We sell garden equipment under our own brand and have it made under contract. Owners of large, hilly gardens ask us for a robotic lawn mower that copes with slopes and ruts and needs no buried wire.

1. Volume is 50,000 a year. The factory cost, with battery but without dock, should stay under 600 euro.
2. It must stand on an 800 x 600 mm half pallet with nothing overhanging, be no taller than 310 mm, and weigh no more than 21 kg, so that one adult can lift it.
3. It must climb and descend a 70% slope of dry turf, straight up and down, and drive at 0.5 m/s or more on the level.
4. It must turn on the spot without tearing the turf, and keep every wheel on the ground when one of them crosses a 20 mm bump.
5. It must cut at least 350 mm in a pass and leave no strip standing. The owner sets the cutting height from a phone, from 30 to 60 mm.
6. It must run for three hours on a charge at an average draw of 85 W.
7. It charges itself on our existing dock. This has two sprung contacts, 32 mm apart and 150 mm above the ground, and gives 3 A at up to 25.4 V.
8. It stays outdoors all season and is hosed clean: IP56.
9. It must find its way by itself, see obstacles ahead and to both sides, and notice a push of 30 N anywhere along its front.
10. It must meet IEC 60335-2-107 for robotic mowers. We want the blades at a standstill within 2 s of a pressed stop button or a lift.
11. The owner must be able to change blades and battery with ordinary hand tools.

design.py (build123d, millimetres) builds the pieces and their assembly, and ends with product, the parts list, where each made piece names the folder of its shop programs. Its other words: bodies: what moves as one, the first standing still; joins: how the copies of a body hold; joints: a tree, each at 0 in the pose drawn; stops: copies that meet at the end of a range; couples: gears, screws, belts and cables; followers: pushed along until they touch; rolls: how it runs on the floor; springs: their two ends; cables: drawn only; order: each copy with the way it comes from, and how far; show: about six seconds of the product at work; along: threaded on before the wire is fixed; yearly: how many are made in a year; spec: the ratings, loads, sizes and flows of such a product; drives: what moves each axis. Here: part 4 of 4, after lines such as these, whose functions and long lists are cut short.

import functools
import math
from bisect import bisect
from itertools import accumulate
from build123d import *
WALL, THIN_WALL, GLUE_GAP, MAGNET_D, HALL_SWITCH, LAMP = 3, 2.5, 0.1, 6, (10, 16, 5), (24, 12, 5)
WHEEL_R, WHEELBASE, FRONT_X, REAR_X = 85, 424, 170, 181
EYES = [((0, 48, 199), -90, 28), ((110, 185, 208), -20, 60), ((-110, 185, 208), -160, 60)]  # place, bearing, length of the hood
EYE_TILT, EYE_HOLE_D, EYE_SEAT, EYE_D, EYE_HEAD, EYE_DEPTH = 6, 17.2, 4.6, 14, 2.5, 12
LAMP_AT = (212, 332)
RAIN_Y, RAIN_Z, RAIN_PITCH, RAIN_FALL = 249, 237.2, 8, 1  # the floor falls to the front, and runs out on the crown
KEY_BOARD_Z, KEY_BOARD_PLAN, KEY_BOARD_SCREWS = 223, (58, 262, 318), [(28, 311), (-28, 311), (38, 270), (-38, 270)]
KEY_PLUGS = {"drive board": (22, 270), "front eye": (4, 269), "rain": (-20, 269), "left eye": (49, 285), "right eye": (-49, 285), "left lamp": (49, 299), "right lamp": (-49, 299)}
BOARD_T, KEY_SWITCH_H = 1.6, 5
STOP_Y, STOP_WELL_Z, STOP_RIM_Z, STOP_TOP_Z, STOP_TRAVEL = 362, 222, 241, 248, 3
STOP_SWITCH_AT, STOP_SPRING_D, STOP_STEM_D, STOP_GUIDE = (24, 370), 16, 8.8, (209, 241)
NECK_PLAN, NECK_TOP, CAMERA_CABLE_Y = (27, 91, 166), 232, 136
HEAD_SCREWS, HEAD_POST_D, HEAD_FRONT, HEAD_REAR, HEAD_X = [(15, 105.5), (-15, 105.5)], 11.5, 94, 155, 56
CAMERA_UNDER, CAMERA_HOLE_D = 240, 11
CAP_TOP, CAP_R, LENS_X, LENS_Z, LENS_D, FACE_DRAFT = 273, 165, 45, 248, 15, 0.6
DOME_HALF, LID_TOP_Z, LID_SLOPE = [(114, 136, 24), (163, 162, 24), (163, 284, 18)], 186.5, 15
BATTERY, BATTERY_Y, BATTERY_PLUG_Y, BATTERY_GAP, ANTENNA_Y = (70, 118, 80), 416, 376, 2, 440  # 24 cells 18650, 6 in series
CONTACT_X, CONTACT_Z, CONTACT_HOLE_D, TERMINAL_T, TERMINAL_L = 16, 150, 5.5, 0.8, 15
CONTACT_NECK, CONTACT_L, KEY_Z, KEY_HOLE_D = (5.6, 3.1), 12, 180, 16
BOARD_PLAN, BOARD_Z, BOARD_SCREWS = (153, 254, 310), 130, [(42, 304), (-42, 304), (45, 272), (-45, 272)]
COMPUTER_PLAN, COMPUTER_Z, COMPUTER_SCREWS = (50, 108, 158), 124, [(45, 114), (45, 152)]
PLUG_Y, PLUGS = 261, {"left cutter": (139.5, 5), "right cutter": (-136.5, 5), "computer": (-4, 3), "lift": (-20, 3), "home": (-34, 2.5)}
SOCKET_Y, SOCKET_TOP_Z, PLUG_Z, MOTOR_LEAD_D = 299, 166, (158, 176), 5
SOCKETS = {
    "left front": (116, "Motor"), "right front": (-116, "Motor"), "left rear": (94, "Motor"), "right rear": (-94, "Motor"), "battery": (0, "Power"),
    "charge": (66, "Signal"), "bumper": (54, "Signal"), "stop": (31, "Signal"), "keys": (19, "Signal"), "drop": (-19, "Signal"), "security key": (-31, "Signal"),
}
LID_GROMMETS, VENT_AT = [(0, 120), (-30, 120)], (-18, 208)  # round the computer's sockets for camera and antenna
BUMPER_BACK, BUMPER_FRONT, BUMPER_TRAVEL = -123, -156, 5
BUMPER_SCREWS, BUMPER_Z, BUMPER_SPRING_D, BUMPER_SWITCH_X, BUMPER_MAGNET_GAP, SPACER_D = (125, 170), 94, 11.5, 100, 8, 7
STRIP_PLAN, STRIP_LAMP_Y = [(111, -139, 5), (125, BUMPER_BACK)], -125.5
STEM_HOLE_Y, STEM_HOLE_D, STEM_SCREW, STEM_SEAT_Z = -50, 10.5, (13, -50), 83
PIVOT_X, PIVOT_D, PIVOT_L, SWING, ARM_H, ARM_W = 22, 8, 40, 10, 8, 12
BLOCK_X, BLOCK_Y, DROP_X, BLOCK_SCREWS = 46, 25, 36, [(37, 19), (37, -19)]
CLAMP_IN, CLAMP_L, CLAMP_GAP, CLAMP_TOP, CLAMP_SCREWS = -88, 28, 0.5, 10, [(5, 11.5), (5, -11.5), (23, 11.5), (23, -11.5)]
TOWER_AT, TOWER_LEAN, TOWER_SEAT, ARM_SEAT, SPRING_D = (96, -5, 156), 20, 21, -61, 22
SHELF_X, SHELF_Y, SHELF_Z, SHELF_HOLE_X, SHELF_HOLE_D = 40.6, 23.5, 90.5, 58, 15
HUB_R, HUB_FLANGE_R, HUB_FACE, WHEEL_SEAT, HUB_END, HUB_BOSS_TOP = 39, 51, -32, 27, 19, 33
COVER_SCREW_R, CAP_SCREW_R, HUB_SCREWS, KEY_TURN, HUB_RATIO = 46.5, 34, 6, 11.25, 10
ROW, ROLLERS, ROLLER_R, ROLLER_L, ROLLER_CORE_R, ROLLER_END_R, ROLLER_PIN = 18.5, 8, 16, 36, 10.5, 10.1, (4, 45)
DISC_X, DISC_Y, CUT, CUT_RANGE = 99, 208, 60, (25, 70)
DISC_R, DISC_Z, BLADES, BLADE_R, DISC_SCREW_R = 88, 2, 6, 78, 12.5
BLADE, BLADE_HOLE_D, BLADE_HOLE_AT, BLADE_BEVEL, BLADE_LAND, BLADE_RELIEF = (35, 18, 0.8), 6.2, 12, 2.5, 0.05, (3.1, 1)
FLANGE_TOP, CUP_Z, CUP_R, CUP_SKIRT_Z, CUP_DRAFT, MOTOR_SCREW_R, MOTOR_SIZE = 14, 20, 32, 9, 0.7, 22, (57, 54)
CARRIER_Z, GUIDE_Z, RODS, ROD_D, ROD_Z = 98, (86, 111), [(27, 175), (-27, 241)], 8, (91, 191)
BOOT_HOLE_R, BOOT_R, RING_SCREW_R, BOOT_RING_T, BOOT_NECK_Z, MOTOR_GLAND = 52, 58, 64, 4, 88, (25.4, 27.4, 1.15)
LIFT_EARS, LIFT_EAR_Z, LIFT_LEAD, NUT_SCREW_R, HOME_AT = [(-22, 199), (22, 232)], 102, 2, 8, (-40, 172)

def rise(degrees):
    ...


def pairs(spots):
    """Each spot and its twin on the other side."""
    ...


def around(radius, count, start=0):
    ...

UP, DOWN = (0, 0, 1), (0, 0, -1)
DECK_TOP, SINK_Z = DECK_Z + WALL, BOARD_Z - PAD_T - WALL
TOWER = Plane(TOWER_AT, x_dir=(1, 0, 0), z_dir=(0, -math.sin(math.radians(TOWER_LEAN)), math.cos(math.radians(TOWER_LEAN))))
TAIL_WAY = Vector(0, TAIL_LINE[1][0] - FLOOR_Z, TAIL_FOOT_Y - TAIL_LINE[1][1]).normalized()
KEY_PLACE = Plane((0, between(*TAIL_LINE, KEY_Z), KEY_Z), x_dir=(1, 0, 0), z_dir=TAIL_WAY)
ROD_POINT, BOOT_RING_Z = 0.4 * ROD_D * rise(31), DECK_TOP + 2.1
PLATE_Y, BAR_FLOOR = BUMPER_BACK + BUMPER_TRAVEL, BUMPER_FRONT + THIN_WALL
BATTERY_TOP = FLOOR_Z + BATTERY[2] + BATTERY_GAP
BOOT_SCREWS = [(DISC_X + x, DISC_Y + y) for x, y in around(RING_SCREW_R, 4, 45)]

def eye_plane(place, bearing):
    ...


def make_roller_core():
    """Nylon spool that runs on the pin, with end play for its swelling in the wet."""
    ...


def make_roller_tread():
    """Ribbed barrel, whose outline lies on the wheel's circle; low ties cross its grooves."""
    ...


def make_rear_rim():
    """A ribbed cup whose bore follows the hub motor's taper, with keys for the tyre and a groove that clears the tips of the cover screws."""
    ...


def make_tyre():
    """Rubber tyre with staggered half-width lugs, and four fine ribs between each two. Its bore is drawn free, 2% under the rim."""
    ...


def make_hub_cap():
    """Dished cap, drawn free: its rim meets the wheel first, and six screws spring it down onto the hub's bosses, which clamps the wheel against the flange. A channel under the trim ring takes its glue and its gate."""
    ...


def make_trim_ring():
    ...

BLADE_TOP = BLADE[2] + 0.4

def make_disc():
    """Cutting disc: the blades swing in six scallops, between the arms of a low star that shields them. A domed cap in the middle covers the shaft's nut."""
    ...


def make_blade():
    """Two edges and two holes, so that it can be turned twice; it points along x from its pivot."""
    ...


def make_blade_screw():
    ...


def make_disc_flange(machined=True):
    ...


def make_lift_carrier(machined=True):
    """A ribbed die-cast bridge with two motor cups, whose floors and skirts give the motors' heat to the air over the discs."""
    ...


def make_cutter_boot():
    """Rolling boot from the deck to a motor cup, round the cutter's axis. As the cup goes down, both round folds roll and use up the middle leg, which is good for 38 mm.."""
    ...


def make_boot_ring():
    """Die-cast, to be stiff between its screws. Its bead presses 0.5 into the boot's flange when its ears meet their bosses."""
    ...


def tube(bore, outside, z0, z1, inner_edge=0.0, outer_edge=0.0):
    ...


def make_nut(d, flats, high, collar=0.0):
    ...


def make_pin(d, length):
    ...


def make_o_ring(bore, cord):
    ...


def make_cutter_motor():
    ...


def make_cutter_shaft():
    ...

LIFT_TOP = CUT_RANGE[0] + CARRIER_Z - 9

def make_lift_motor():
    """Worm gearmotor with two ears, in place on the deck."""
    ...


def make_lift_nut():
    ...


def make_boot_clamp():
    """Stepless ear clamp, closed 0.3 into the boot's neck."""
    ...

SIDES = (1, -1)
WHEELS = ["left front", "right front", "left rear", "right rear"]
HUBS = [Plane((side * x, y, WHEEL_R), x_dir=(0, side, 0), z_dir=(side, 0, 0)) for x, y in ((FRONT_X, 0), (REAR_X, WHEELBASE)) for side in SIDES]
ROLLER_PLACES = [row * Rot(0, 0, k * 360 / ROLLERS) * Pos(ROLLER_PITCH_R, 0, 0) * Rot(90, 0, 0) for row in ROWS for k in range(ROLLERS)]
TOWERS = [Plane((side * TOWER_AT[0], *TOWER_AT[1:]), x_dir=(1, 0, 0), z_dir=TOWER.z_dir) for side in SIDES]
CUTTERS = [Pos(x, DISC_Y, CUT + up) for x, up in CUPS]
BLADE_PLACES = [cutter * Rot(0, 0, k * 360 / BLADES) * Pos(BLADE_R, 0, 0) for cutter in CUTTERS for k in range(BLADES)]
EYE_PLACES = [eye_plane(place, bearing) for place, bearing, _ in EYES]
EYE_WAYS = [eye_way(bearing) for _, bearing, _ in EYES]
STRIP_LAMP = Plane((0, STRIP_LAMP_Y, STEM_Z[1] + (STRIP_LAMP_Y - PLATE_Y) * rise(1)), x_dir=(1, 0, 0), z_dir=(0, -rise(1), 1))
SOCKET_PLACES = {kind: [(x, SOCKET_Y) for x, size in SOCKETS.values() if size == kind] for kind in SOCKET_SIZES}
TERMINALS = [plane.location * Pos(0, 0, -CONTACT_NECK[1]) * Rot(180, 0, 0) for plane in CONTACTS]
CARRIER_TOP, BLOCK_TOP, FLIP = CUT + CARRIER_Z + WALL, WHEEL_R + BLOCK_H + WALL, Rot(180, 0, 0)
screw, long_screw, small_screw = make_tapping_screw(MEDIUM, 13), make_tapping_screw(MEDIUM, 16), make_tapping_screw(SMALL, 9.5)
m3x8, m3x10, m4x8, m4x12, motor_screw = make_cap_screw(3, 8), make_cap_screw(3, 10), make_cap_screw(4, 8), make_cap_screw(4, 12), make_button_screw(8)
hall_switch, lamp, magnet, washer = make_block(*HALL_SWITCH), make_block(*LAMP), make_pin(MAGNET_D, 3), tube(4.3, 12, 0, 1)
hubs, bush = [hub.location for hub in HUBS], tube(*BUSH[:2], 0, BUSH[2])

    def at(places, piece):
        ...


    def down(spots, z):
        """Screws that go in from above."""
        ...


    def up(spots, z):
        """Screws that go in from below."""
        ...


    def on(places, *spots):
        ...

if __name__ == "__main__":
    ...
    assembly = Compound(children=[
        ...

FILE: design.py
        *at(ROLLER_PLACES, make_roller_core()),  # Roller core
        *at(ROLLER_PLACES, make_roller_tread()),  # Roller tread
        *at(hubs[2:], make_rear_rim()),  # Rear rim
        *at(hubs[2:], make_tyre()),  # Tyre
        *at(hubs, make_hub_cap()),  # Hub cap
        *at(hubs, make_trim_ring()),  # Trim ring
        *at(on(hubs, *down(around(CAP_SCREW_R, HUB_SCREWS), HUB_BOSS_TOP + WALL)), m3x10),  # Hub cap screw, nylon patch
        *at(down(RODS, ROD_Z[0]), make_pin(ROD_D, ROD_Z[1] - ROD_Z[0])),  # Guide rod
        Pos() * make_lift_motor(),  # Lift motor-1
        *at(down(LIFT_EARS, LIFT_EAR_Z + WALL), screw),  # Lift motor screw
        Pos(0, DISC_Y, LIFT_TOP - 15.8) * make_pin(8, 82),  # Lead screw-1
        Pos(0, DISC_Y, CUT + CARRIER_Z) * make_lift_nut(),  # Lead nut-1
        *at(down([(0, DISC_Y + side * NUT_SCREW_R) for side in SIDES], CARRIER_TOP), m3x8),  # Lead nut screw, thread lock
        Pos(0, DISC_Y, CUT) * make_lift_carrier(),  # Lift carrier-1
        *at(down(RODS, CUT + GUIDE_Z[0] + 2.5), bush),  # Guide bush
        Pos(*HOME_AT, CUT + CARRIER_Z) * magnet,  # Lift magnet-1
        Pos(*HOME_AT, DECK_TOP) * hall_switch,  # Home switch-1
        *at(down(pairs([(DISC_X, DISC_Y)]), 0), make_cutter_boot()),  # Cutter boot
        *at(down(pairs([(DISC_X, DISC_Y)]), 0), make_boot_clamp()),  # Boot clamp
        *at(down(pairs([(DISC_X, DISC_Y)]), 0), make_boot_ring()),  # Boot ring
        *at(down(pairs(BOOT_SCREWS), BOOT_RING_Z + BOOT_RING_T), screw),  # Boot screw
        *at(on(CUTTERS, Pos(0, 0, CUP_Z + WALL - MOTOR_GLAND[2] / 2)), make_o_ring(51, 1.5)),  # Motor O-ring
        *at(CUTTERS, make_cutter_motor()),  # Cutter motor
        *at(CUTTERS, make_cutter_shaft()),  # Cutter shaft
        *at(on(CUTTERS, *up(around(MOTOR_SCREW_R, 4, 45), CUP_Z)), motor_screw),  # Cutter motor screw, thread lock
        *at(CUTTERS, make_disc_flange()),  # Disc flange
        *at(on(CUTTERS, *up([(0, 0)], DISC_Z)), make_nut(6, 10, 5.2, 1.8)),  # Flange nut
        *at(CUTTERS, make_disc()),  # Cutting disc
        *at(on(CUTTERS, *up(around(DISC_SCREW_R, 3), DISC_Z)), m4x8),  # Disc screw, thread lock
        *at(on(BLADE_PLACES, *up([(0, 0)], BLADE_TOP)), tube(4, 5, -6, 0)),  # Blade insert
        *at(BLADE_PLACES, make_blade()),  # Blade
        *at(on(BLADE_PLACES, *up([(0, 0)], BLADE_TOP)), make_blade_screw()),  # Blade screw, thread lock
    ])


# ---------------------------------------------------------------- the product

WHITE, GREY, DARK, BLACK, ORANGE, RED = "#f4f4f2 plastic", "#6b6c6e plastic", "#48494b plastic", "#19191a plastic", "#ee6a38 plastic", "#8a1620 plastic"


def made(folder, material, finish, **more):
    return {"folder": folder, "material": material, "finish": finish, **more}


def bought(name, finish, grams, **more):
    return {"bought": name, "finish": finish, "grams": grams, **more}


def standard(name, *pieces, **more):
    return {piece: {"bought": name, **more} for piece in pieces}


def thread(d, start, end, male=False):
    return {"male": male, "d": d, "pitch": {3: 0.5, 4: 0.7, 6: 1}[d], "from": list(start), "to": list(end)}


def clamp_thread_list(x):
    return [thread(4, (x + u, y, CLAMP_GAP), (x + u, y, CLAMP_GAP + 7.5)) for u, y in CLAMP_SCREWS]


HUB_MOTOR = "frameless brushless motor 21.6 V 60 W, 54 x 12 stator with three Hall sensors as encoder"
REDUCER = "planetary reducer 10:1 with stepped planets and four dogs on its ring gear, 70 x 16"
CUTTER_MOTOR = "brushless motor 21.6 V 88 W 3000 rpm with Hall sensors as encoder, 57 x 54, sealed bearings"
LIFT_DRIVE = "DC motor 24 V 5 W with worm gear, 120 rpm, encoder, suppression capacitors and lead screw T8x2"
STOP_SWITCH = "sealed stop switch 24 V 1 A, whose two contacts break after 1.5 of its 4 mm stroke"

PIECES = {
    "Chassis": made("chassis", "PC-ABS", DARK),
    "Top shell": made("top_shell", "ASA", WHITE),
    "Lid": made("lid", "PC-ABS", BLACK),
    "Lid gasket": made("lid_gasket", "foam", "#d8d8d4 foam"),
    "Cable seal": made("cable_seal", "silicone", "black rubber"),
    "Side plate": made("side_plate", "ASA", DARK),
    "Bay skirt": made("bay_skirt", "PP-GF30", BLACK),
    "Left side guard": made("left_guard", "ASA", ORANGE),
    "Right side guard": made("right_guard", "ASA", ORANGE),
    "Nose cover": made("nose_cover", "PA6-GF30", BLACK),
    "Battery hatch": made("battery_hatch", "PC-ABS", BLACK),
    "Hatch gasket": made("hatch_gasket", "rubber EPDM", "black rubber"),
    "Charging contact": made("charging_contact", "brass C260", "nickel", threads=[thread(4, (0, 0, -CONTACT_L), (0, 0, -CONTACT_NECK[1] - 0.7), True)]),
    "Drive board": made("drive_board", "FR4", "green plastic"),
    "Heat sink": made("heat_sink", "aluminium A380", "aluminium"),
    "Sink gasket": made("sink_gasket", "rubber EPDM", "black rubber"),
    "Key board": made("key_board", "FR4", "green plastic"),
    "Left lamp lens": made("left_lamp_lens", "PC", RED),
    "Right lamp lens": made("right_lamp_lens", "PC", RED),
    "Front eye sleeve": made("front_eye_sleeve", "silicone", "black rubber"),
    "Side eye sleeve": made("side_eye_sleeve", "silicone", "black rubber"),
    "Keypad": made("keypad", "TPU", "#c4c5c6 rubber"),
    "Stop button": made("stop_cap", "PC", RED),
    "Stop spring": made("stop_spring", "stainless steel 304", "stainless steel"),
    "Camera foot": made("camera_foot", "aluminium A380", "#4c4d4f paint"),
    "Camera housing": made("camera_housing", "ASA", DARK),
    "Camera bezel": made("camera_bezel", "PC", "#0b0b0c plastic"),
    "Headlamp lens": made("headlamp_lens", "PC", "#b9bcc0 plastic"),
    "Camera cap": made("camera_cap", "ASA", WHITE),
    "Bumper carrier": made("bumper_carrier", "PA6-GF30", BLACK),
    "Bumper bar": made("bumper_bar", "ASA", WHITE),
    "Lamp strip": made("lamp_strip", "PC", "#303133 plastic"),
    "Bumper spring": made("bumper_spring", "stainless steel 304", "stainless steel"),
    "Pivot block": made("pivot_block", "PA6-GF30", BLACK),
    "Left swing arm": made("left_arm", "aluminium A380", "#77797c paint", threads=clamp_thread_list(FRONT_X + CLAMP_IN)),
    "Right swing arm": made("right_arm", "aluminium A380", "#77797c paint", threads=clamp_thread_list(-FRONT_X - CLAMP_IN - CLAMP_L)),
    "Rear bracket": made("rear_bracket", "aluminium A380", "#77797c paint", threads=clamp_thread_list(REAR_X + CLAMP_IN)),
    "Axle clamp": made("axle_clamp", "aluminium A380", "#77797c paint"),
    "Arm boot": made("arm_boot", "rubber EPDM", "black rubber"),
    "Left spring tower": made("left_tower", "PA6-GF30", GREY),
    "Right spring tower": made("right_tower", "PA6-GF30", GREY),
    "Suspension spring": made("suspension_spring", "spring steel", "#a3161c paint"),
    "Axle": made("axle", "stainless steel 303", "stainless steel"),
    "Hub shell": made("hub_shell", "aluminium A380", "#222224 paint"),
    "Hub cover": made("hub_cover", "aluminium A380", "#222224 paint"),
    "Gear spacer": made("gear_spacer", "PA6-GF30", BLACK),
    "Omni hub": made("omni_hub", "PA6-GF30", "#262628 plastic"),
    "Omni clamp": made("omni_clamp", "PA6-GF30", "#262628 plastic"),
    "Roller core": made("roller_core", "PA6", BLACK),
    "Roller tread": made("roller_tread", "TPU", "#202021 rubber"),
    "Rear rim": made("rear_rim", "PA6-GF30", BLACK),
    "Tyre": made("tyre", "rubber NR", "#202021 rubber"),
    "Hub cap": made("hub_cap", "ASA", "#262628 plastic"),
    "Trim ring": made("trim_ring", "ASA", WHITE),
    "Lift carrier": made("lift_carrier", "aluminium A380", "#222224 paint"),
    "Cutter boot": made("cutter_boot", "rubber EPDM", "black rubber"),
    "Boot ring": made("boot_ring", "aluminium A380", "aluminium"),
    "Disc flange": made("disc_flange", "aluminium A380", "aluminium"),
    "Cutting disc": made("disc", "PA6-GF30", "#262628 plastic"),
    "Blade": made("blade", "stainless steel 420", "stainless steel"),
    "Blade screw, thread lock": made("blade_screw", "stainless steel 304", "stainless steel", threads=[thread(4, (0, 0, -6), (0, 0, -BLADE_RELIEF[1]), True)]),
    **standard("TAPPING 3.5x13", "Shell screw", "Lid screw", "Skirt screw", "Nose screw", "Stem screw", "Hatch screw", "Camera screw", "Tower screw", "Lift motor screw", "Boot screw", finish="stainless steel"),
    **standard("TAPPING 2.9x13", "Board screw", finish="stainless steel"),
    **standard("TAPPING 2.9x9.5", "Computer screw", "Key board screw", "Omni screw", finish="stainless steel"),
    **standard("TAPPING 3.5x16", "Block screw", finish="stainless steel"),
    **standard("TAPPING 3.5x22", "Guard screw", "Bumper screw", finish="stainless steel"),
    **standard("TAPPING 4.2x16", "Bracket screw", "Stop screw", finish="stainless steel"),
    **standard("ISO4762 M3x8", "Hub cover screw, thread lock", "Head screw", "Lead nut screw, thread lock", finish="stainless steel"),
    **standard("ISO4762 M3x10", "Hub cap screw, nylon patch", finish="blackened stainless steel"),
    **standard("ISO4762 M4x8", "Disc screw, thread lock", finish="stainless steel"),
    **standard("ISO4762 M4x12", "Clamp screw, thread lock", finish="stainless steel"),
    **standard("ISO7380 M4x8", "Cutter motor screw, thread lock", finish="stainless steel"),
    **standard("ISO10511 M4", "Contact nut", finish="stainless steel"),
    **standard("ISO7040 M6", "Flange nut", finish="stainless steel"),
    **standard("INSERT M4x6", "Blade insert"),
    **standard("ISO2338 3x12", "Rain electrode", finish="stainless steel"),
    **standard("ISO2338 4x45", "Roller pin", finish="stainless steel"),
    **standard("ISO2338 8x40", "Pivot pin", finish="stainless steel"),
    **standard("ISO2338 8x100", "Guide rod", finish="stainless steel"),
    **standard("MAGNET 6x3", "Bumper magnet", "Arm magnet", "Lift magnet"),
    **standard("BEARING 6001-2RS", "Cover bearing inner", "Cover bearing outer"),
    **standard("BEARING 6801-2RS", "Rotor bearing inner", "Rotor bearing outer"),
    **standard("BEARING 6900-2RS", "Tip bearing inner", "Tip bearing outer"),
    **standard("ORING 72x1.5", "Hub O-ring"),
    **standard("ORING 51x1.5", "Motor O-ring"),
    "Shaft seal": bought("radial shaft seal 12 x 22 x 5", "black rubber", 3, material="rubber NBR"),
    **standard("wide washer ISO 7093 M4", "Stop washer", "Bumper washer", finish="stainless steel", grams=1),
    "Bumper spacer": bought("spacer 7 x 3.6 x 8", BLACK, 0.3, material="PA6"),
    "Ring terminal": bought("crimp ring terminal M4", "tinned copper", 1),
    "Battery pad": bought("self-adhesive foam pad 50 x 70 x 3", "black foam", 1, material="foam"),
    "Lead seal": bought("sealing bush for a 5 mm lead in a 7 mm bore", "black rubber", 0.2, material="rubber EPDM"),
    "Boot clamp": bought("stepless ear clamp 67 x 5", "stainless steel", 5),
    **standard("polymer plain bush 8 x 10 x 20, bore E10 once pressed in", "Arm bush", "Guide bush", finish="#d9d6cc plastic", grams=1, material="acetal (POM)"),
    "Arm grommet": bought("slit cable grommet 15 x 22 x 8 for a 5 mm lead", "black rubber", 2, material="rubber EPDM"),
    "Motor socket": bought("sealed board socket IP67, keyed, 3 poles of 10 A and 5 of 1 A", BLACK, 5, material="PA6"),
    "Power socket": bought("sealed board socket IP67, keyed, 2 poles of 40 A and 2 of 1 A", BLACK, 14, material="PA6"),
    "Signal socket": bought("sealed board socket IP67, coded, up to 6 poles of 4 A", BLACK, 3, material="PA6"),
    "Motor plug": bought("sealed moulded plug IP67, keyed, 3 poles of 10 A and 5 of 1 A", BLACK, 5, material="PVC"),
    "Power plug": bought("sealed moulded plug IP67, keyed, 2 poles of 40 A and 2 of 1 A", BLACK, 14, material="PVC"),
    "Signal plug": bought("sealed moulded plug IP67, coded, up to 6 poles or one coaxial", BLACK, 3, material="PVC"),
    "Security key socket": bought("sealed snap-in panel socket 16 mm, 2 poles of 5 A", BLACK, 6, material="PA6"),
    "Security key": bought("sealed bridging plug with a grip, 2 poles of 5 A", ORANGE, 4, material="PA6"),
    "Thermal pad": bought("insulating thermal pad 0.5 mm, 3 W/mK", "#7fa3c4 rubber", 4, material="silicone"),
    "Cutter driver": bought("three-phase driver chip MCT8316Z in a 5 x 7 VQFN", BLACK, 0.1),
    "Driver thermal pad": bought("self-adhesive thermal pad 5 x 7 x 1, 3 W/mK", "#7fa3c4 rubber", 0.1),
    "Driver heat sink": bought("finned aluminium heat sink 14 x 14 x 10", "aluminium", 2.6, material="aluminium 6063-T6"),
    "Grommet": bought("cable grommet for a 10 mm hole", "black rubber", 1, material="rubber EPDM"),
    "Pressure vent": bought("snap-in pressure vent with PTFE membrane, 12 mm", BLACK, 2, material="PA6"),
    "Hub stator": bought(HUB_MOTOR, "copper", 210),
    "Hub rotor": bought(HUB_MOTOR, "steel", 170),
    "Sun gear": bought(REDUCER, "steel", 12),
    "Planet carrier": bought(REDUCER, "steel", 210),
    "Ring gear": bought(REDUCER, "steel", 140),
    "Cutter motor": bought(CUTTER_MOTOR, "aluminium", 600, threads=[thread(4, (x, y, CUP_Z + WALL), (x, y, CUP_Z + WALL + 8)) for x, y in around(MOTOR_SCREW_R, 4, 45)]),
    "Cutter shaft": bought(CUTTER_MOTOR, "steel", 24, threads=[thread(6, (0, 0, DISC_Z - 8), (0, 0, DISC_Z + 0.5), True)]),
    "Lift motor": bought(LIFT_DRIVE, "zinc steel", 170),
    "Lead screw": bought(LIFT_DRIVE, "stainless steel", 30),
    "Lead nut": bought(LIFT_DRIVE, "brass", 16, threads=[thread(3, (0, y, 0), (0, y, -5)) for y in (NUT_SCREW_R, -NUT_SCREW_R)]),
    "Battery": bought("lithium-ion battery pack 21.6 V 14 Ah, 6S4P, in a case with 40 A protection board, thermistor and four-pole plug", "#2c4f9e plastic", 1450),
    "Battery socket": bought("sealed battery socket 40 A with two thermistor pins", "#e0b020 plastic", 12, material="PA6"),
    "Computer": bought("Linux computer module 5 V 8 W with heat sink, RTK receiver, inertial unit, 4G, Wi-Fi and Bluetooth, and two sealed sockets", "aluminium", 170),
    "Antenna": bought("multiband RTK patch antenna 55 x 55, self-adhesive", "#d9d6cc plastic", 90),
    "Stereo camera": bought(
        "stereo camera module 5 V 2 W with LED headlamp, 90 mm base, in a sealed aluminium case IP67", "#1b1626 plastic", 70,
        threads=[thread(3, (x, y, CAMERA_UNDER), (x, y, CAMERA_UNDER + 7)) for x, y in HEAD_SCREWS],
    ),
    "Ultrasonic sensor": bought("sealed ultrasonic range sensor 5 V, 14 mm", "#d4d5d6 plastic", 6),
    "Side lamp": bought("potted red LED lamp module 5 V 0.3 W, self-adhesive", "red plastic", 3),
    "Bumper lamp": bought("potted green LED lamp module 5 V 0.3 W, self-adhesive", "green plastic", 3),
    "Stop switch": bought(STOP_SWITCH, BLACK, 5),
    "Stop switch plunger": bought(STOP_SWITCH, "red plastic", 1),
    **standard("potted Hall switch 5 V with a programmable threshold, self-adhesive", "Bumper switch", "Wheel drop switch", "Home switch", finish=BLACK, grams=2),
}


def of(k, each, *pieces):
    """The copies that belong to the k-th unit, where each unit has so many."""
    return [f"{piece}-{k * each + n + 1}" for piece in pieces for n in range(each)]


def every(count, *pieces):
    return of(0, count, *pieces)


def xyz(point):
    return [round(value, 3) for value in Vector(point)]


def hinge(name, on, moves, at, axis, **more):
    return {"name": name, "type": "hinge", "on": on, "moves": moves, "at": xyz(at), "axis": xyz(axis), **more}


def slide(name, moves, at, axis, travel):
    return {"name": name, "type": "slide", "on": "frame", "moves": moves, "at": xyz(at), "axis": xyz(axis), "range": list(travel)}


def joined(how, firsts, seconds):
    return [[a, b, how] for a in firsts for b in seconds]


HANDS = ["left", "right"]
ARMS, SPRING_TOWERS = ["Left swing arm-1", "Right swing arm-1"], ["Left spring tower-1", "Right spring tower-1"]
EYE_SLEEVES = ["Front eye sleeve-1", *every(2, "Side eye sleeve")]
AXLE_BODIES = ["left arm", "right arm", "frame", "frame"]
BOARD_SOCKETS = [copy for kind, places in SOCKET_PLACES.items() for copy in every(len(places), f"{kind} socket")]
LID_PLUGS = [*[copy.replace("socket", "plug") for copy in BOARD_SOCKETS], *[f"Signal plug-{len(SOCKET_PLACES['Signal']) + n}" for n in (1, 2)]]
PLUG_OF = dict(zip([*SOCKETS, "camera", "antenna"], LID_PLUGS))
LIFT_RANGE = [height - CUT for height in CUT_RANGE]
bodies, joints, joins, stops, couples, springs, drives = {"frame": []}, [], [], [], [], [], []

# Front suspension. A wheel drops when the ground falls away under it as well as when the mower is lifted
for k, (hand, side) in enumerate(zip(HANDS, SIDES)):
    bodies[f"{hand} arm"] = [ARMS[k], *of(k, 1, "Arm bush", "Arm magnet", "Arm grommet", "Axle clamp"), *of(k, 4, "Clamp screw, thread lock")]
    joints.append(hinge(f"{hand} swing", "frame", f"{hand} arm", (side * PIVOT_X, 0, WHEEL_R), (0, -side, 0), range=[-SWING, SWING], lifted=True))
    stops += [{"joint": f"{hand} swing", "at": end, "between": [ARMS[k], block]} for end, block in zip((-SWING, SWING), every(2, "Pivot block"))]
    seats = [xyz(TOWERS[k].from_local_coords((0, 0, z))) for z in (TOWER_SEAT, ARM_SEAT)]
    springs.append({"copy": f"Suspension spring-{k + 1}", "from": ["frame", seats[0]], "to": [f"{hand} arm", seats[1]]})
    joins += joined("press", [ARMS[k]], of(k, 1, "Arm bush")) + joined("glue", [ARMS[k]], of(k, 1, "Arm magnet", "Arm grommet"))
    joins += joined("press", [SPRING_TOWERS[k]], of(k, 1, "Suspension spring"))

# Hub motors and wheels: the planet carrier stands on the axle, and the ring gear turns the shell
for k, (wheel, hub) in enumerate(zip(WHEELS, HUBS)):
    axle, stator, rotor, sun, ring, shell, cover = of(k, 1, "Axle", "Hub stator", "Hub rotor", "Sun gear", "Ring gear", "Hub shell", "Hub cover")
    inner_rings = [*of(k, 2, "Rotor bearing inner"), *of(k, 1, "Tip bearing inner", "Cover bearing inner")]
    tread = [*of(k, 2, "Omni hub", "Omni clamp"), *of(k, 8, "Omni screw"), *of(k, 2 * ROLLERS, "Roller pin")] if k < 2 else of(k - 2, 1, "Rear rim", "Tyre")
    bodies[AXLE_BODIES[k]] += [axle, stator, *inner_rings, *of(k, 1, "Planet carrier", "Lead seal")]
    bodies[f"{wheel} wheel"] = [
        shell, cover, ring, *tread, *of(k, HUB_SCREWS, "Hub cover screw, thread lock", "Hub cap screw, nylon patch"),
        *of(k, 1, "Gear spacer", "Hub O-ring", "Shaft seal", "Tip bearing outer", "Cover bearing outer", "Hub cap", "Trim ring"),
    ]
    bodies[f"{wheel} rotor"] = [rotor, sun, *of(k, 2, "Rotor bearing outer")]
    joints += [hinge(f"{wheel} {part}", AXLE_BODIES[k], f"{wheel} {part}", hub.origin, (1, 0, 0)) for part in ("wheel", "rotor")]
    couples.append({"follows": f"{wheel} rotor", "drive": f"{wheel} wheel", "ratio": -HUB_RATIO, "between": [sun, ring], "unit": True})
    drives.append({"joint": f"{wheel} wheel", "by": [stator, rotor], "rated": 3, "peak": 7, "speed": 405})
    joins += [
        *joined("press", [axle], [stator, *inner_rings, *of(k, 1, "Lead seal")]), *joined("press", [rotor], [sun, *of(k, 2, "Rotor bearing outer")]),
        *joined("press", [shell], of(k, 1, "Tip bearing outer")), *joined("press", [cover], of(k, 1, "Cover bearing outer", "Shaft seal")),
        *joined("glue", of(k, 1, "Hub cap"), of(k, 1, "Trim ring")),
    ]
for k, place in enumerate(ROLLER_PLACES):
    roller, parts = f"roller {k + 1}", of(k, 1, "Roller core", "Roller tread")
    bodies[roller] = parts
    joints.append(hinge(roller, f"{WHEELS[k // (2 * ROLLERS)]} wheel", roller, place.position, Plane(place).z_dir))
    joins.append([*parts, "overmould"])

# Cutting height, discs and blades
bodies["lift"] = ["Lift carrier-1", "Lead nut-1", "Lift magnet-1", *every(2, "Lead nut screw, thread lock", "Motor O-ring", "Cutter motor", "Guide bush", "Boot clamp"), *every(8, "Cutter motor screw, thread lock")]
bodies["lead screw"] = ["Lead screw-1"]
joints += [slide("cutting height", "lift", (*RODS[0], CUT + CARRIER_Z), UP, LIFT_RANGE), hinge("lead screw", "frame", "lead screw", (0, DISC_Y, LIFT_TOP), UP)]
stops += [{"joint": "cutting height", "at": end, "between": ["Lift carrier-1", stop]} for end, stop in zip(LIFT_RANGE, ("Chassis-1", "Lid-1"))]
couples.append({"follows": "lead screw", "drive": "cutting height", "ratio": -360 / LIFT_LEAD, "between": ["Lead screw-1", "Lead nut-1"], "unit": True})
drives.append({"joint": "cutting height", "by": ["Lift motor-1", "Lead screw-1"], "rated": 100, "peak": 200, "speed": 4})
joins += joined("glue", ["Lift carrier-1"], ["Lift magnet-1"]) + joined("press", ["Lift carrier-1"], every(2, "Guide bush"))
joins += joined("crimp", ["Lift carrier-1"], every(2, "Boot clamp"))
for k, hand in enumerate(HANDS):
    disc = f"{hand} disc"
    bodies[disc] = [*of(k, 1, "Cutter shaft", "Disc flange", "Flange nut", "Cutting disc"), *of(k, 3, "Disc screw, thread lock"), *of(k, BLADES, "Blade insert", "Blade screw, thread lock")]
    joints.append(hinge(disc, "lift", disc, CUTTERS[k].position, UP))
    drives.append({"joint": disc, "by": of(k, 1, "Cutter motor", "Cutter shaft"), "rated": 0.28, "peak": 0.5, "speed": 18000})
    joins += joined("press", of(k, 1, "Cutting disc"), of(k, BLADES, "Blade insert"))  # knurled inserts, set in hot
for k, place in enumerate(BLADE_PLACES):
    bodies[f"blade {k + 1}"] = of(k, 1, "Blade")
    joints.append(hinge(f"blade {k + 1}", f"{HANDS[k // BLADES]} disc", f"blade {k + 1}", place.position, UP))

# Bumper and stop button
bodies["bumper"] = [*every(1, "Bumper bar", "Lamp strip"), *every(2, "Bumper magnet"), *every(4, "Bumper spacer", "Bumper washer", "Bumper screw")]
bodies["stop button"], bodies["stop plunger"] = every(1, "Stop button", "Stop washer", "Stop screw"), ["Stop switch plunger-1"]
joints += [
    slide("bumper", "bumper", (0, PLATE_Y, BUMPER_Z), (0, 1, 0), (0, BUMPER_TRAVEL)),  # struck at one end, the bar tilts about its far washers
    slide("stop button", "stop button", (0, STOP_Y, STOP_WELL_Z), DOWN, (0, STOP_TRAVEL)),
    slide("stop plunger", "stop plunger", (*STOP_SWITCH_AT, STOP_WELL_Z), DOWN, (0, STOP_TRAVEL)),
]
stops += [{"joint": "bumper", "at": end, "between": [part, "Bumper carrier-1"]} for end, part in ((0, "Bumper washer-1"), (BUMPER_TRAVEL, "Bumper bar-1"))]
stops += [{"joint": "stop button", "at": end, "between": [part, "Top shell-1"]} for end, part in ((0, "Stop washer-1"), (STOP_TRAVEL, "Stop button-1"))]
springs += [
    {"copy": f"Bumper spring-{k + 1}", "from": ["bumper", [side * BUMPER_SCREWS[1], BAR_FLOOR, BUMPER_Z]], "to": ["frame", [side * BUMPER_SCREWS[1], PLATE_Y, BUMPER_Z]]}
    for k, side in enumerate(SIDES)
]
springs.append({"copy": "Stop spring-1", "from": ["frame", [0, STOP_Y, STOP_WELL_Z]], "to": ["stop button", [0, STOP_Y, STOP_TOP_Z - THIN_WALL]]})

# Covers, lamps and sensors
joins += [
    *joined("glue", ["Chassis-1"], [*every(2, "Side plate", "Side lamp"), *every(1, "Antenna", "Home switch", "Battery socket", "Battery pad")]),
    *joined("glue", ["Top shell-1"], ["Left lamp lens-1", "Right lamp lens-1", "Keypad-1", "Stop switch-1", *every(2, "Rain electrode")]),
    *joined("press", ["Top shell-1"], EYE_SLEEVES),
    *[[*pair, "press"] for pair in zip(EYE_SLEEVES, every(3, "Ultrasonic sensor"))],
    *joined("glue", ["Camera housing-1"], ["Camera bezel-1", "Camera cap-1", "Stereo camera-1"]),
    *joined("glue", ["Camera bezel-1"], ["Headlamp lens-1", "Camera cap-1", "Stereo camera-1"]),
    *joined("glue", ["Bumper bar-1"], ["Lamp strip-1", *every(2, "Bumper magnet")]),
    *joined("glue", ["Bumper carrier-1"], ["Bumper lamp-1", *every(2, "Bumper switch")]),
    *joined("glue", ["Pivot block-2"], every(2, "Wheel drop switch")),
    *joined("snap", ["Chassis-1"], [*every(2, "Arm boot"), "Security key socket-1"]),
    *joined("press", ["Security key socket-1"], ["Security key-1"]),
    *joined("press", ["Chassis-1"], every(2, "Charging contact")),
    *joined("snap", ["Lid-1"], [*every(2, "Grommet"), "Pressure vent-1"]),
    *joined("press", ["Lid-1"], ["Cable seal-1", "Lid gasket-1"]),
    *[[*of(k, 1, "Heat sink", "Sink gasket"), "glue"] for k in range(2)],
    *[[*pair, "press"] for pair in zip([*BOARD_SOCKETS, "Computer-1", "Computer-1"], LID_PLUGS)],
    *joined("solder", ["Drive board-1"], [*every(2, "Cutter driver"), *BOARD_SOCKETS]),
    *[[*of(k, 1, "Driver thermal pad", piece), "glue"] for k in range(2) for piece in ("Cutter driver", "Driver heat sink")],
]


def cable(d, *corners, finish="black rubber"):
    """Straight runs between corners (x, y, z) or (x, y, z, body), with bends of a little over three diameters."""
    points, owners = [Vector(c[:3]) for c in corners], [c[3] if len(c) > 3 else "frame" for c in corners]
    ways = [(b - a).normalized() for a, b in zip(points, points[1:])]
    through = [[owners[0], xyz(points[0]), xyz(ways[0])]]
    for point, owner, come, go in zip(points[1:], owners[1:], ways, ways[1:]):
        back = 3.1 * d * rise(come.get_angle(go) / 2) + 0.2
        through += [[owner, xyz(point - come * back), xyz(come)], [owner, xyz(point + go * back), xyz(go)]]
    return {"d": d, "finish": finish, "through": [*through, [owners[-1], xyz(points[-1]), xyz(ways[-1])]]}


def to_board(plug, z, *corners):
    """A cable inside the box that ends by coming down from height z on its plug of the drive board."""
    x, d = PLUGS[plug]
    return cable(d, *corners, (x, PLUG_Y, z), (x, PLUG_Y, BOARD_Z + BOARD_T))


def to_lid(socket, d, z, *corners, aside=(0, 0), **more):
    """A cable outside the box that ends by coming down from height z into its plug; aside, where several share one."""
    x, y = SOCKETS[socket][0] + aside[0], SOCKET_Y + aside[1]
    return cable(d, *corners, (x, y, z), (x, y, PLUG_Z[1]), **more)


def to_keys(plug, d, z, *corners):
    """A cable that ends by coming up from height z to its plug under the key board."""
    return cable(d, *corners, (*KEY_PLUGS[plug], z), (*KEY_PLUGS[plug], KEY_BOARD_Z))


def mirrored(side, *corners):
    return [(side * x, *rest) for x, *rest in corners]


def motor_lead(x, y, body):
    """From the stator through the axle's slot into its bore."""
    return [(x - 25.5, y, WHEEL_R + 11, body), (x - 32, y, WHEEL_R, body)]


OVER_LID, UNDER_LID, EYE_BACK = LID_TOP_Z + 7, LID_TOP_Z - 5.2, eye_plane(*EYES[1][:2]).from_local_coords((0, 0, 1 - EYE_DEPTH))
BUMPER_LEAD = [(BUMPER_SWITCH_X - 8, PLATE_Y - 2.5, BUMPER_Z), (2.7, PLATE_Y - 2.5, BUMPER_Z), (2.7, STEM_HOLE_Y, BUMPER_Z - 2), (2.7, STEM_HOLE_Y, 119)]
BATTERY_LEAD = BATTERY_TOP + 14
cables = [
    *[to_lid("battery", 4.5, OVER_LID, (x, BATTERY_PLUG_Y, BATTERY_LEAD), (x, BATTERY_PLUG_Y, OVER_LID), aside=(x, 0), finish=finish) for x, finish in ((2.5, "red rubber"), (-2.5, "black rubber"))],
    to_lid("battery", 2.5, OVER_LID - 5, (0, BATTERY_PLUG_Y - 4, BATTERY_LEAD), (0, BATTERY_PLUG_Y - 4, OVER_LID - 5), aside=(0, 4)),
    to_lid("security key", 3, 189, *[xyz(KEY_PLACE.from_local_coords((0, 0, z))) for z in (-16, -34)], (-28, 400, 189)),
    to_board("computer", UNDER_LID, (13, 152, COMPUTER_Z + 16), (13, 152, UNDER_LID), (16, 215, UNDER_LID)),
    to_board("lift", 152, (-2, 252, LIFT_TOP - 0.5), (-2, 252, 152)),
    to_board("home", UNDER_LID, (HOME_AT[0] + 2, HOME_AT[1] - 8, 117.5), (-28, 140, 117.5), (-64, 149, 117.5), (-64, 149, UNDER_LID)),
    to_lid("bumper", 2.5, OVER_LID, xyz(STRIP_LAMP.origin), (0, STRIP_LAMP_Y, BUMPER_Z), (0, STEM_HOLE_Y, BUMPER_Z - 2), (0, STEM_HOLE_Y, 119), (0, 45, 122), (20, 100, 180), (36, 140, 191), (46, 200, OVER_LID), aside=(0, -1.6)),
    cable(4, (-18, ANTENNA_Y - 27.5, 153), (-20, 390, 153), (-45, 330, 191), (-45, 170, 191), (*LID_GROMMETS[1], 191), (*LID_GROMMETS[1], PLUG_Z[1])),
    to_keys("front eye", 2.5, 203, (0, 59.3, 194), (2, 68, 172), (-12, 112, 191), (-12, 225, 199)),
    # The three leads from the shell, and those of the side lamps further down, lie in loops, so that they are plugged in while it is held 150 above its seat
    to_lid("keys", 4, 190, (*KEY_PLUGS["drive board"], KEY_BOARD_Z), (*KEY_PLUGS["drive board"], 205), (62, 190, 203), (26, 180, 196), (24, 260, 190)),
    to_lid("stop", 3, 188, (*STOP_SWITCH_AT, STOP_WELL_Z - 15), (*STOP_SWITCH_AT, 196), (14, 470, 196), (38, 470, 188)),
    cable(4, (0, HEAD_FRONT + 19, LENS_Z), (0, CAMERA_CABLE_Y, LENS_Z), (0, CAMERA_CABLE_Y, 190), (-16, 250, 197), (14, 250, 197), (10, 150, 191), (*LID_GROMMETS[0], 191), (*LID_GROMMETS[0], PLUG_Z[1])),
]
for k, (hand, side) in enumerate(zip(HANDS, SIDES)):
    arm, terminal = f"{hand} arm", [xyz((TERMINALS[k] * Pos(0, TERMINAL_L + out, 2.1)).position) for out in (0, 12)]
    cables += [
        to_lid(f"{hand} front", MOTOR_LEAD_D, OVER_LID, *mirrored(side, *motor_lead(FRONT_X, 0, arm), (69, 0, WHEEL_R, arm), (51, 0, WHEEL_R), (51, 0, 126), (57, 60, 135), (60, 112, 190), (70, 160, OVER_LID))),
        to_lid(f"{hand} rear", MOTOR_LEAD_D, OVER_LID, *mirrored(side, *motor_lead(REAR_X, WHEELBASE, "frame"), (SHELF_HOLE_X, WHEELBASE, WHEEL_R), (SHELF_HOLE_X, WHEELBASE, 165), (45, 385, 180), (50, 345, OVER_LID))),
        to_board(f"{hand} cutter", 172, (side * DISC_X, DISC_Y, CUTTERS[k].position.Z + CUP_Z + WALL + MOTOR_SIZE[1], "lift"), (side * DISC_X, DISC_Y, 170, "lift")),
        to_lid("drop", 2.5, OVER_LID, *mirrored(side, (DROP_X, 8, BLOCK_TOP + 3), (28, 42, 112), (28, 60, 135), (46, 112, 189), (46, 160, OVER_LID), (42, 255, OVER_LID)), aside=(1.4 * side, 0)),
        to_lid("bumper", 2.5, OVER_LID, *mirrored(side, *BUMPER_LEAD), (3 * side, 45, 122), (20 + 3 * side, 100, 180), (36 + 3 * side, 140, 191), (46 + 3 * side, 200, OVER_LID), aside=(1.4 * side, 0.8)),
        to_lid("charge", 2.5, 187, *terminal, (28 + 4 * side, 400, 176), (34 + 4 * side, 345, 186), aside=(1.4 * side, 0)),
        to_keys(f"{hand} eye", 2.5, 206, *mirrored(side, xyz(EYE_BACK), (80, 196, 206))),
        to_keys(f"{hand} lamp", 2.5, 206, *mirrored(side, (LAMP_AT[0] - 6, LAMP_AT[1], 168), (180, 330, 172), (178, 250, 164), (178, 250, 183), (112, 316, 203))),
        cable(1.2, (side * RAIN_PITCH / 2, RAIN_Y, RAIN_Z - 11), (side * RAIN_PITCH / 2, RAIN_Y, 206), *[(KEY_PLUGS["rain"][0] + 2 * side, KEY_PLUGS["rain"][1], z) for z in (206, KEY_BOARD_Z)]),
    ]


def put(copies, way=None, travel=40, **more):
    step = {"put": [copies] if isinstance(copies, str) else list(copies), **more}
    return {**step, "from": xyz(way), "travel": travel} if way else step


def group(name, steps, way=None, travel=40):
    return [{"group": name, "steps": steps}, put(f"@{name}", way, travel)]

def omni_row(k, out):
    """Rollers on their pins are laid in the hub half, and the clamp half is screwed on."""
    way = out if k % 2 else -out
    rollers = [{"group": f"roller {n + 1}", "steps": [
        put(of(n, 1, "Roller core")), *[put(of(n, 1, piece), Plane(ROLLER_PLACES[n]).z_dir, 50) for piece in ("Roller tread", "Roller pin")],
    ]} for n in range(k * ROLLERS, (k + 1) * ROLLERS)]
    steps = [put(of(k, 1, "Omni hub")), *[step for roller in rollers for step in (roller, put(f"@{roller['group']}", way))], put(of(k, 1, "Omni clamp"), way), put(of(k, 4, "Omni screw"), way, 20)]
    return group(f"omni row {k + 1}", steps, out, 90)


def wheel_steps(k):
    """The hub motor is built up on its axle, takes its wheel, and is clamped to the arm or bracket from below."""
    out, wheel = HUBS[k].z_dir, WHEELS[k]
    near, far = ([f"Rotor bearing {ring}-{2 * k + n}" for ring in ("inner", "outer")] for n in (1, 2))
    tread = [*omni_row(2 * k, out), *omni_row(2 * k + 1, out)] if k < 2 else group(f"{wheel} tyre", [put(of(k - 2, 1, "Rear rim")), put(of(k - 2, 1, "Tyre"), out, 80)], out, 90)
    return [
        *group(f"{wheel} wheel", [
            put(of(k, 1, "Axle")),
            put(of(k, 1, "Hub stator"), out, 70),
            put(of(k, 1, "Lead seal"), -out, 20),
            *group(f"{wheel} rotor", [put(of(k, 1, "Hub rotor")), put(near, out), put(far, out)], out, 70),
            put(of(k, 1, "Sun gear", "Planet carrier", "Ring gear"), out),
            *group(f"{wheel} shell", [put(of(k, 1, "Hub shell")), put(of(k, 1, "Tip bearing inner", "Tip bearing outer"), -out, 70)], out, 70),
            put(of(k, 1, "Gear spacer"), -out, 100),
            *group(f"{wheel} cover", [
                put(of(k, 1, "Hub cover")), put(of(k, 1, "Shaft seal"), out), put(of(k, 1, "Cover bearing inner", "Cover bearing outer"), out), put(of(k, 1, "Hub O-ring"), out),
            ], -out, 70),
            put(of(k, HUB_SCREWS, "Hub cover screw, thread lock"), -out, 20),
            *tread,
            *group(f"{wheel} cap", [put(of(k, 1, "Hub cap")), put(of(k, 1, "Trim ring"), out, 10)], out),
            put(of(k, HUB_SCREWS, "Hub cap screw, nylon patch"), out, 20),
        ], DOWN, 120),
        put(of(k, 1, "Axle clamp"), DOWN),
        put(of(k, 4, "Clamp screw, thread lock"), DOWN, 20),
    ]


def disc_steps(k):
    blades = [put(of(k, 1, "Cutting disc")), *[put(of(k, BLADES, piece), DOWN, 20) for piece in ("Blade insert", "Blade", "Blade screw, thread lock")]]
    return [put(of(k, 1, "Disc flange"), DOWN), put(of(k, 1, "Flange nut"), DOWN), *group(f"{HANDS[k]} disc", blades, DOWN), put(of(k, 3, "Disc screw, thread lock"), DOWN, 20)]


AHEAD, BEHIND, OUTWARD = (0, -1, 0), (0, 1, 0), [(side, 0, 0) for side in SIDES]
FROM_SHELL = ["keys", "stop", "camera"]
SHELL_STEPS = [
    put("Top shell-1"),
    put(["Left lamp lens-1", "Right lamp lens-1"], UP),
    *[put(sleeve, way, 20) for sleeve, way in zip(EYE_SLEEVES, EYE_WAYS)],
    *[put(of(k, 1, "Ultrasonic sensor"), eye.z_dir, 20) for k, eye in enumerate(EYE_PLACES)],
    put(every(2, "Rain electrode"), UP, 20),
    put("Keypad-1", UP),
    put("Key board-1", DOWN, 120),
    put(every(4, "Key board screw"), DOWN, 20),
    put(["Stop switch-1", "Stop switch plunger-1"], UP),
    put("Stop spring-1", UP),
    put("Stop button-1", UP),
    put("Stop washer-1", DOWN),
    put("Stop screw-1", DOWN, 20),
    *[put(tower, way, 50) for tower, way in zip(SPRING_TOWERS, OUTWARD)],
    put(every(4, "Tower screw"), DOWN, 20),
    put(every(2, "Suspension spring"), -TOWER.z_dir, 50),
    put("Camera foot-1", UP),
    put(every(4, "Camera screw"), UP, 20),
    *group("camera head", [
        put("Camera housing-1"), put("Stereo camera-1", UP),
        *group("camera face", [put("Camera bezel-1"), put("Headlamp lens-1", BEHIND, 10)], AHEAD, 20), put("Camera cap-1", UP),
    ], UP),
    put(every(2, "Head screw"), DOWN, 60),
]
order = [
    put("Chassis-1"),
    *[put(of(k, 1, "Side plate"), way) for k, way in enumerate(OUTWARD)],
    put([*every(2, "Charging contact"), "Security key socket-1"], TAIL_WAY, 20),
    *[put(every(2, piece), -TAIL_WAY, 15) for piece in ("Ring terminal", "Contact nut")],
    put([*every(1, "Battery socket", "Antenna", "Home switch"), *every(2, "Side lamp")], UP, 100),
    put("Battery pad-1", DOWN, 100),
    put("Pivot block-1", UP, 100),
    *[put(of(k, 1, "Arm boot"), way, 30) for k, way in enumerate(OUTWARD)],
    *[step for k, way in enumerate(OUTWARD) for step in group(f"{HANDS[k]} arm", [put(ARMS[k]), put(of(k, 1, "Arm bush"), AHEAD), put(of(k, 1, "Arm magnet"), UP, 20)], way, 70)],
    put(every(2, "Pivot pin"), path=[[0, 34, 0], [0, 0, 100]]),
    put("Pivot block-2", UP, 100),
    put([*every(4, "Block screw"), *every(2, "Wheel drop switch")], UP, 100),
    put(every(2, "Rear bracket"), DOWN, 50),
    put(every(8, "Bracket screw"), DOWN, 50),
    put(every(2, "Cutter boot"), UP, 80),
    put(every(2, "Boot ring"), UP, 50),
    put([*every(8, "Boot screw"), *every(2, "Guide rod")], UP, 70),
    put(every(1, "Lift motor", "Lead screw", "Lead nut"), UP, 80),
    put(every(2, "Lift motor screw"), UP, 100),
    *[step for k, hand in enumerate(HANDS) for step in group(f"{hand} sink", [put(of(k, 1, "Heat sink")), put(of(k, 1, "Sink gasket"), DOWN)], UP, 60)],
    put(every(2, "Thermal pad"), UP, 50),
    *group("drive board", [put("Drive board-1"), put(BOARD_SOCKETS, UP, 20), *[put(every(2, piece), UP, 20) for piece in ("Cutter driver", "Driver thermal pad", "Driver heat sink")]], UP, 50),
    put("Computer-1", UP, 50),
    put([*every(12, "Board screw"), *every(4, "Computer screw")], UP, 50),
    *group("cutter unit", [
        put("Lift carrier-1"), put([*every(2, "Motor O-ring", "Guide bush"), "Lift magnet-1"], UP, 100),
        *[put(of(k, 1, "Cutter motor", "Cutter shaft"), UP, 120) for k in range(2)], put(every(8, "Cutter motor screw, thread lock"), DOWN, 20),
    ], UP, 150),
    put(every(2, "Lead nut screw, thread lock"), UP, 30),
    put(every(2, "Boot clamp"), DOWN, 60),
    *group("lid", [put("Lid-1"), put(["Lid gasket-1", "Cable seal-1"], DOWN, 20), put(["Pressure vent-1", *every(2, "Grommet")], UP, 20)], UP, 80),
    put(every(14, "Lid screw"), UP, 50),
    *[step for k in range(4) for step in wheel_steps(k)],
    *[put(of(k, 1, "Arm grommet"), path=[[-24.5 * side, 0, 0], [0, 0, 100]]) for k, side in enumerate(SIDES)],
    *group("bumper", [
        put("Bumper carrier-1"), put(every(2, "Bumper switch"), AHEAD), put("Bumper lamp-1", UP, 20),
        *group("bar", [put("Bumper bar-1"), put(["Lamp strip-1", *every(2, "Bumper magnet", "Bumper spring")], BEHIND, 50)], AHEAD, 50),
        *[put(every(4, piece), BEHIND, 30) for piece in ("Bumper spacer", "Bumper washer", "Bumper screw")],
    ], AHEAD, 70),
    put("Nose cover-1", DOWN),
    put([*every(4, "Nose screw"), *every(2, "Stem screw")], DOWN, 30),
    put([plug for name, plug in PLUG_OF.items() if name not in FROM_SHELL], UP, 30),
    put([PLUG_OF[name] for name in FROM_SHELL], UP, 30),  # with the shell held above
    *group("shell", SHELL_STEPS, UP, 120),
    put(every(12, "Shell screw"), DOWN, 170),
    *[step for k in range(2) for step in disc_steps(k)],
    put("Bay skirt-1", DOWN),
    put(every(8, "Skirt screw"), DOWN, 30),
    put(["Left side guard-1", "Right side guard-1"], DOWN, 50),
    put(every(6, "Guard screw"), DOWN, 40),
    put("Battery-1", DOWN, 100),
    *group("hatch", [put("Battery hatch-1"), put("Hatch gasket-1", UP, 10)], DOWN, 30),
    put(every(8, "Hatch screw"), DOWN, 20),
    put("Security key-1", TAIL_WAY, 20),
]

product = {
    "name": "All-wheel-drive robotic lawn mower",
    "yearly": 50000,
    "pieces": PIECES,
    "bodies": bodies,
    "joins": joins,
    "joints": joints,
    "stops": stops,
    "couples": couples,
    "springs": springs,
    "drives": drives,
    "followers": [{"joint": "stop plunger", "between": ["Stop switch plunger-1", "Stop button-1"], "toward": -1}],
    "rolls": {"along": list(AHEAD), "wheels": [[f"{wheel} wheel", *(of(k, 2 * ROLLERS, "Roller tread") if k < 2 else of(k - 2, 1, "Tyre"))] for k, wheel in enumerate(WHEELS)]},
    # Rails: the battery gives 21.6 V (25.2 V full) and 40 A, by two wires of 4 mm2 and its thermistor's pair, to socket "battery" of the drive board.
    #   Wheels and lift: a 20 A fuse and a relay; 12 A rated, 27 A for a second. Cutters: a 15 A fuse and a relay; 8.6 A rated, 16 A peak.
    #   At rest each relay lays its rail on a resistor, which brakes the motors with no supply: the discs fall to a tenth of their speed in 2 s, at 6 A each.
    #   Logic and both relay coils: a 3 A fuse and the security key, from battery or dock. With the key out nothing has current.
    #   A step-down converter makes 5 V 3 A for computer, camera, sensors and lamps, and a regulator 3.3 V 0.2 A for the controller.
    #   The power key or the dock starts that converter; the controller holds it on, and lets go to switch the mower off.
    #   The dock is the charger, 3 A up to 25.4 V, through the two contacts, socket "charge", a 5 A fuse, a switch and a diode.
    #   The controller senses the dock, and closes that switch only from 0 to 45 C in the pack and until 25.2 V. Off the dock a bleeder holds the contacts low.
    # Hub motors (4): a three-phase driver each, limited to 7 A; a 5 mm lead holds three phases of 0.5 mm2 and five Hall wires.
    # Cutter motors (2): a three-phase driver each, limited to 8 A, which is their peak of 0.5 N m; leads "left cutter" and "right cutter".
    # Lift motor: an H-bridge, 3.6 A peak; cable "lift" holds its two leads and the encoder's. Its lead screw holds the height.
    # Bumper, wheel drop and home switches: inputs of the controller, a three-wire cable each. Bumper lamp: a switched output.
    #   The drive board's own inertial sensor tells a lift, at nose or tail, from a slope: the mower rises or pitches with no travel of the wheels.
    # Stop button: two break contacts, on a sealed lead of their own. One carries the coil current of the cutters' relay; the other
    #   takes the drive off all four wheels, shorts their windings and stills the lift. The controller checks each against the other,
    #   drops the wheels' relay if they differ, and holds both loops open until the start key is pressed.
    # Keys, rain electrodes, three ultrasonic sensors and two side lamps: the key board's controller, on the serial line in lead "keys".
    # Camera and antenna: the computer, which has its supply and a serial line by cable "computer".
    "cables": cables,
    "order": order,
    "show": [
        {"move": {"cutting height": LIFT_RANGE[0]}, "seconds": 1.2},
        {"move": {"roll": 500, "left disc": 2160, "right disc": -2160}, "seconds": 2, "steady": True},
        {"move": {"bumper": BUMPER_TRAVEL, "left swing": SWING, "right swing": SWING}, "seconds": 0.4},
        {"move": {"bumper": 0, "left swing": 0, "right swing": 0, "roll": 0, "left disc": 3600, "right disc": -3600}, "seconds": 1.4, "steady": True},
        {"move": {"cutting height": 0}, "seconds": 1},
    ],
    "spec": {"size": [690, 513, 273], "grams": 18700, "volts": 21.6, "watts": 85, "run_hours": 3, "ip": 56, "use": "outdoor, wet"},
}
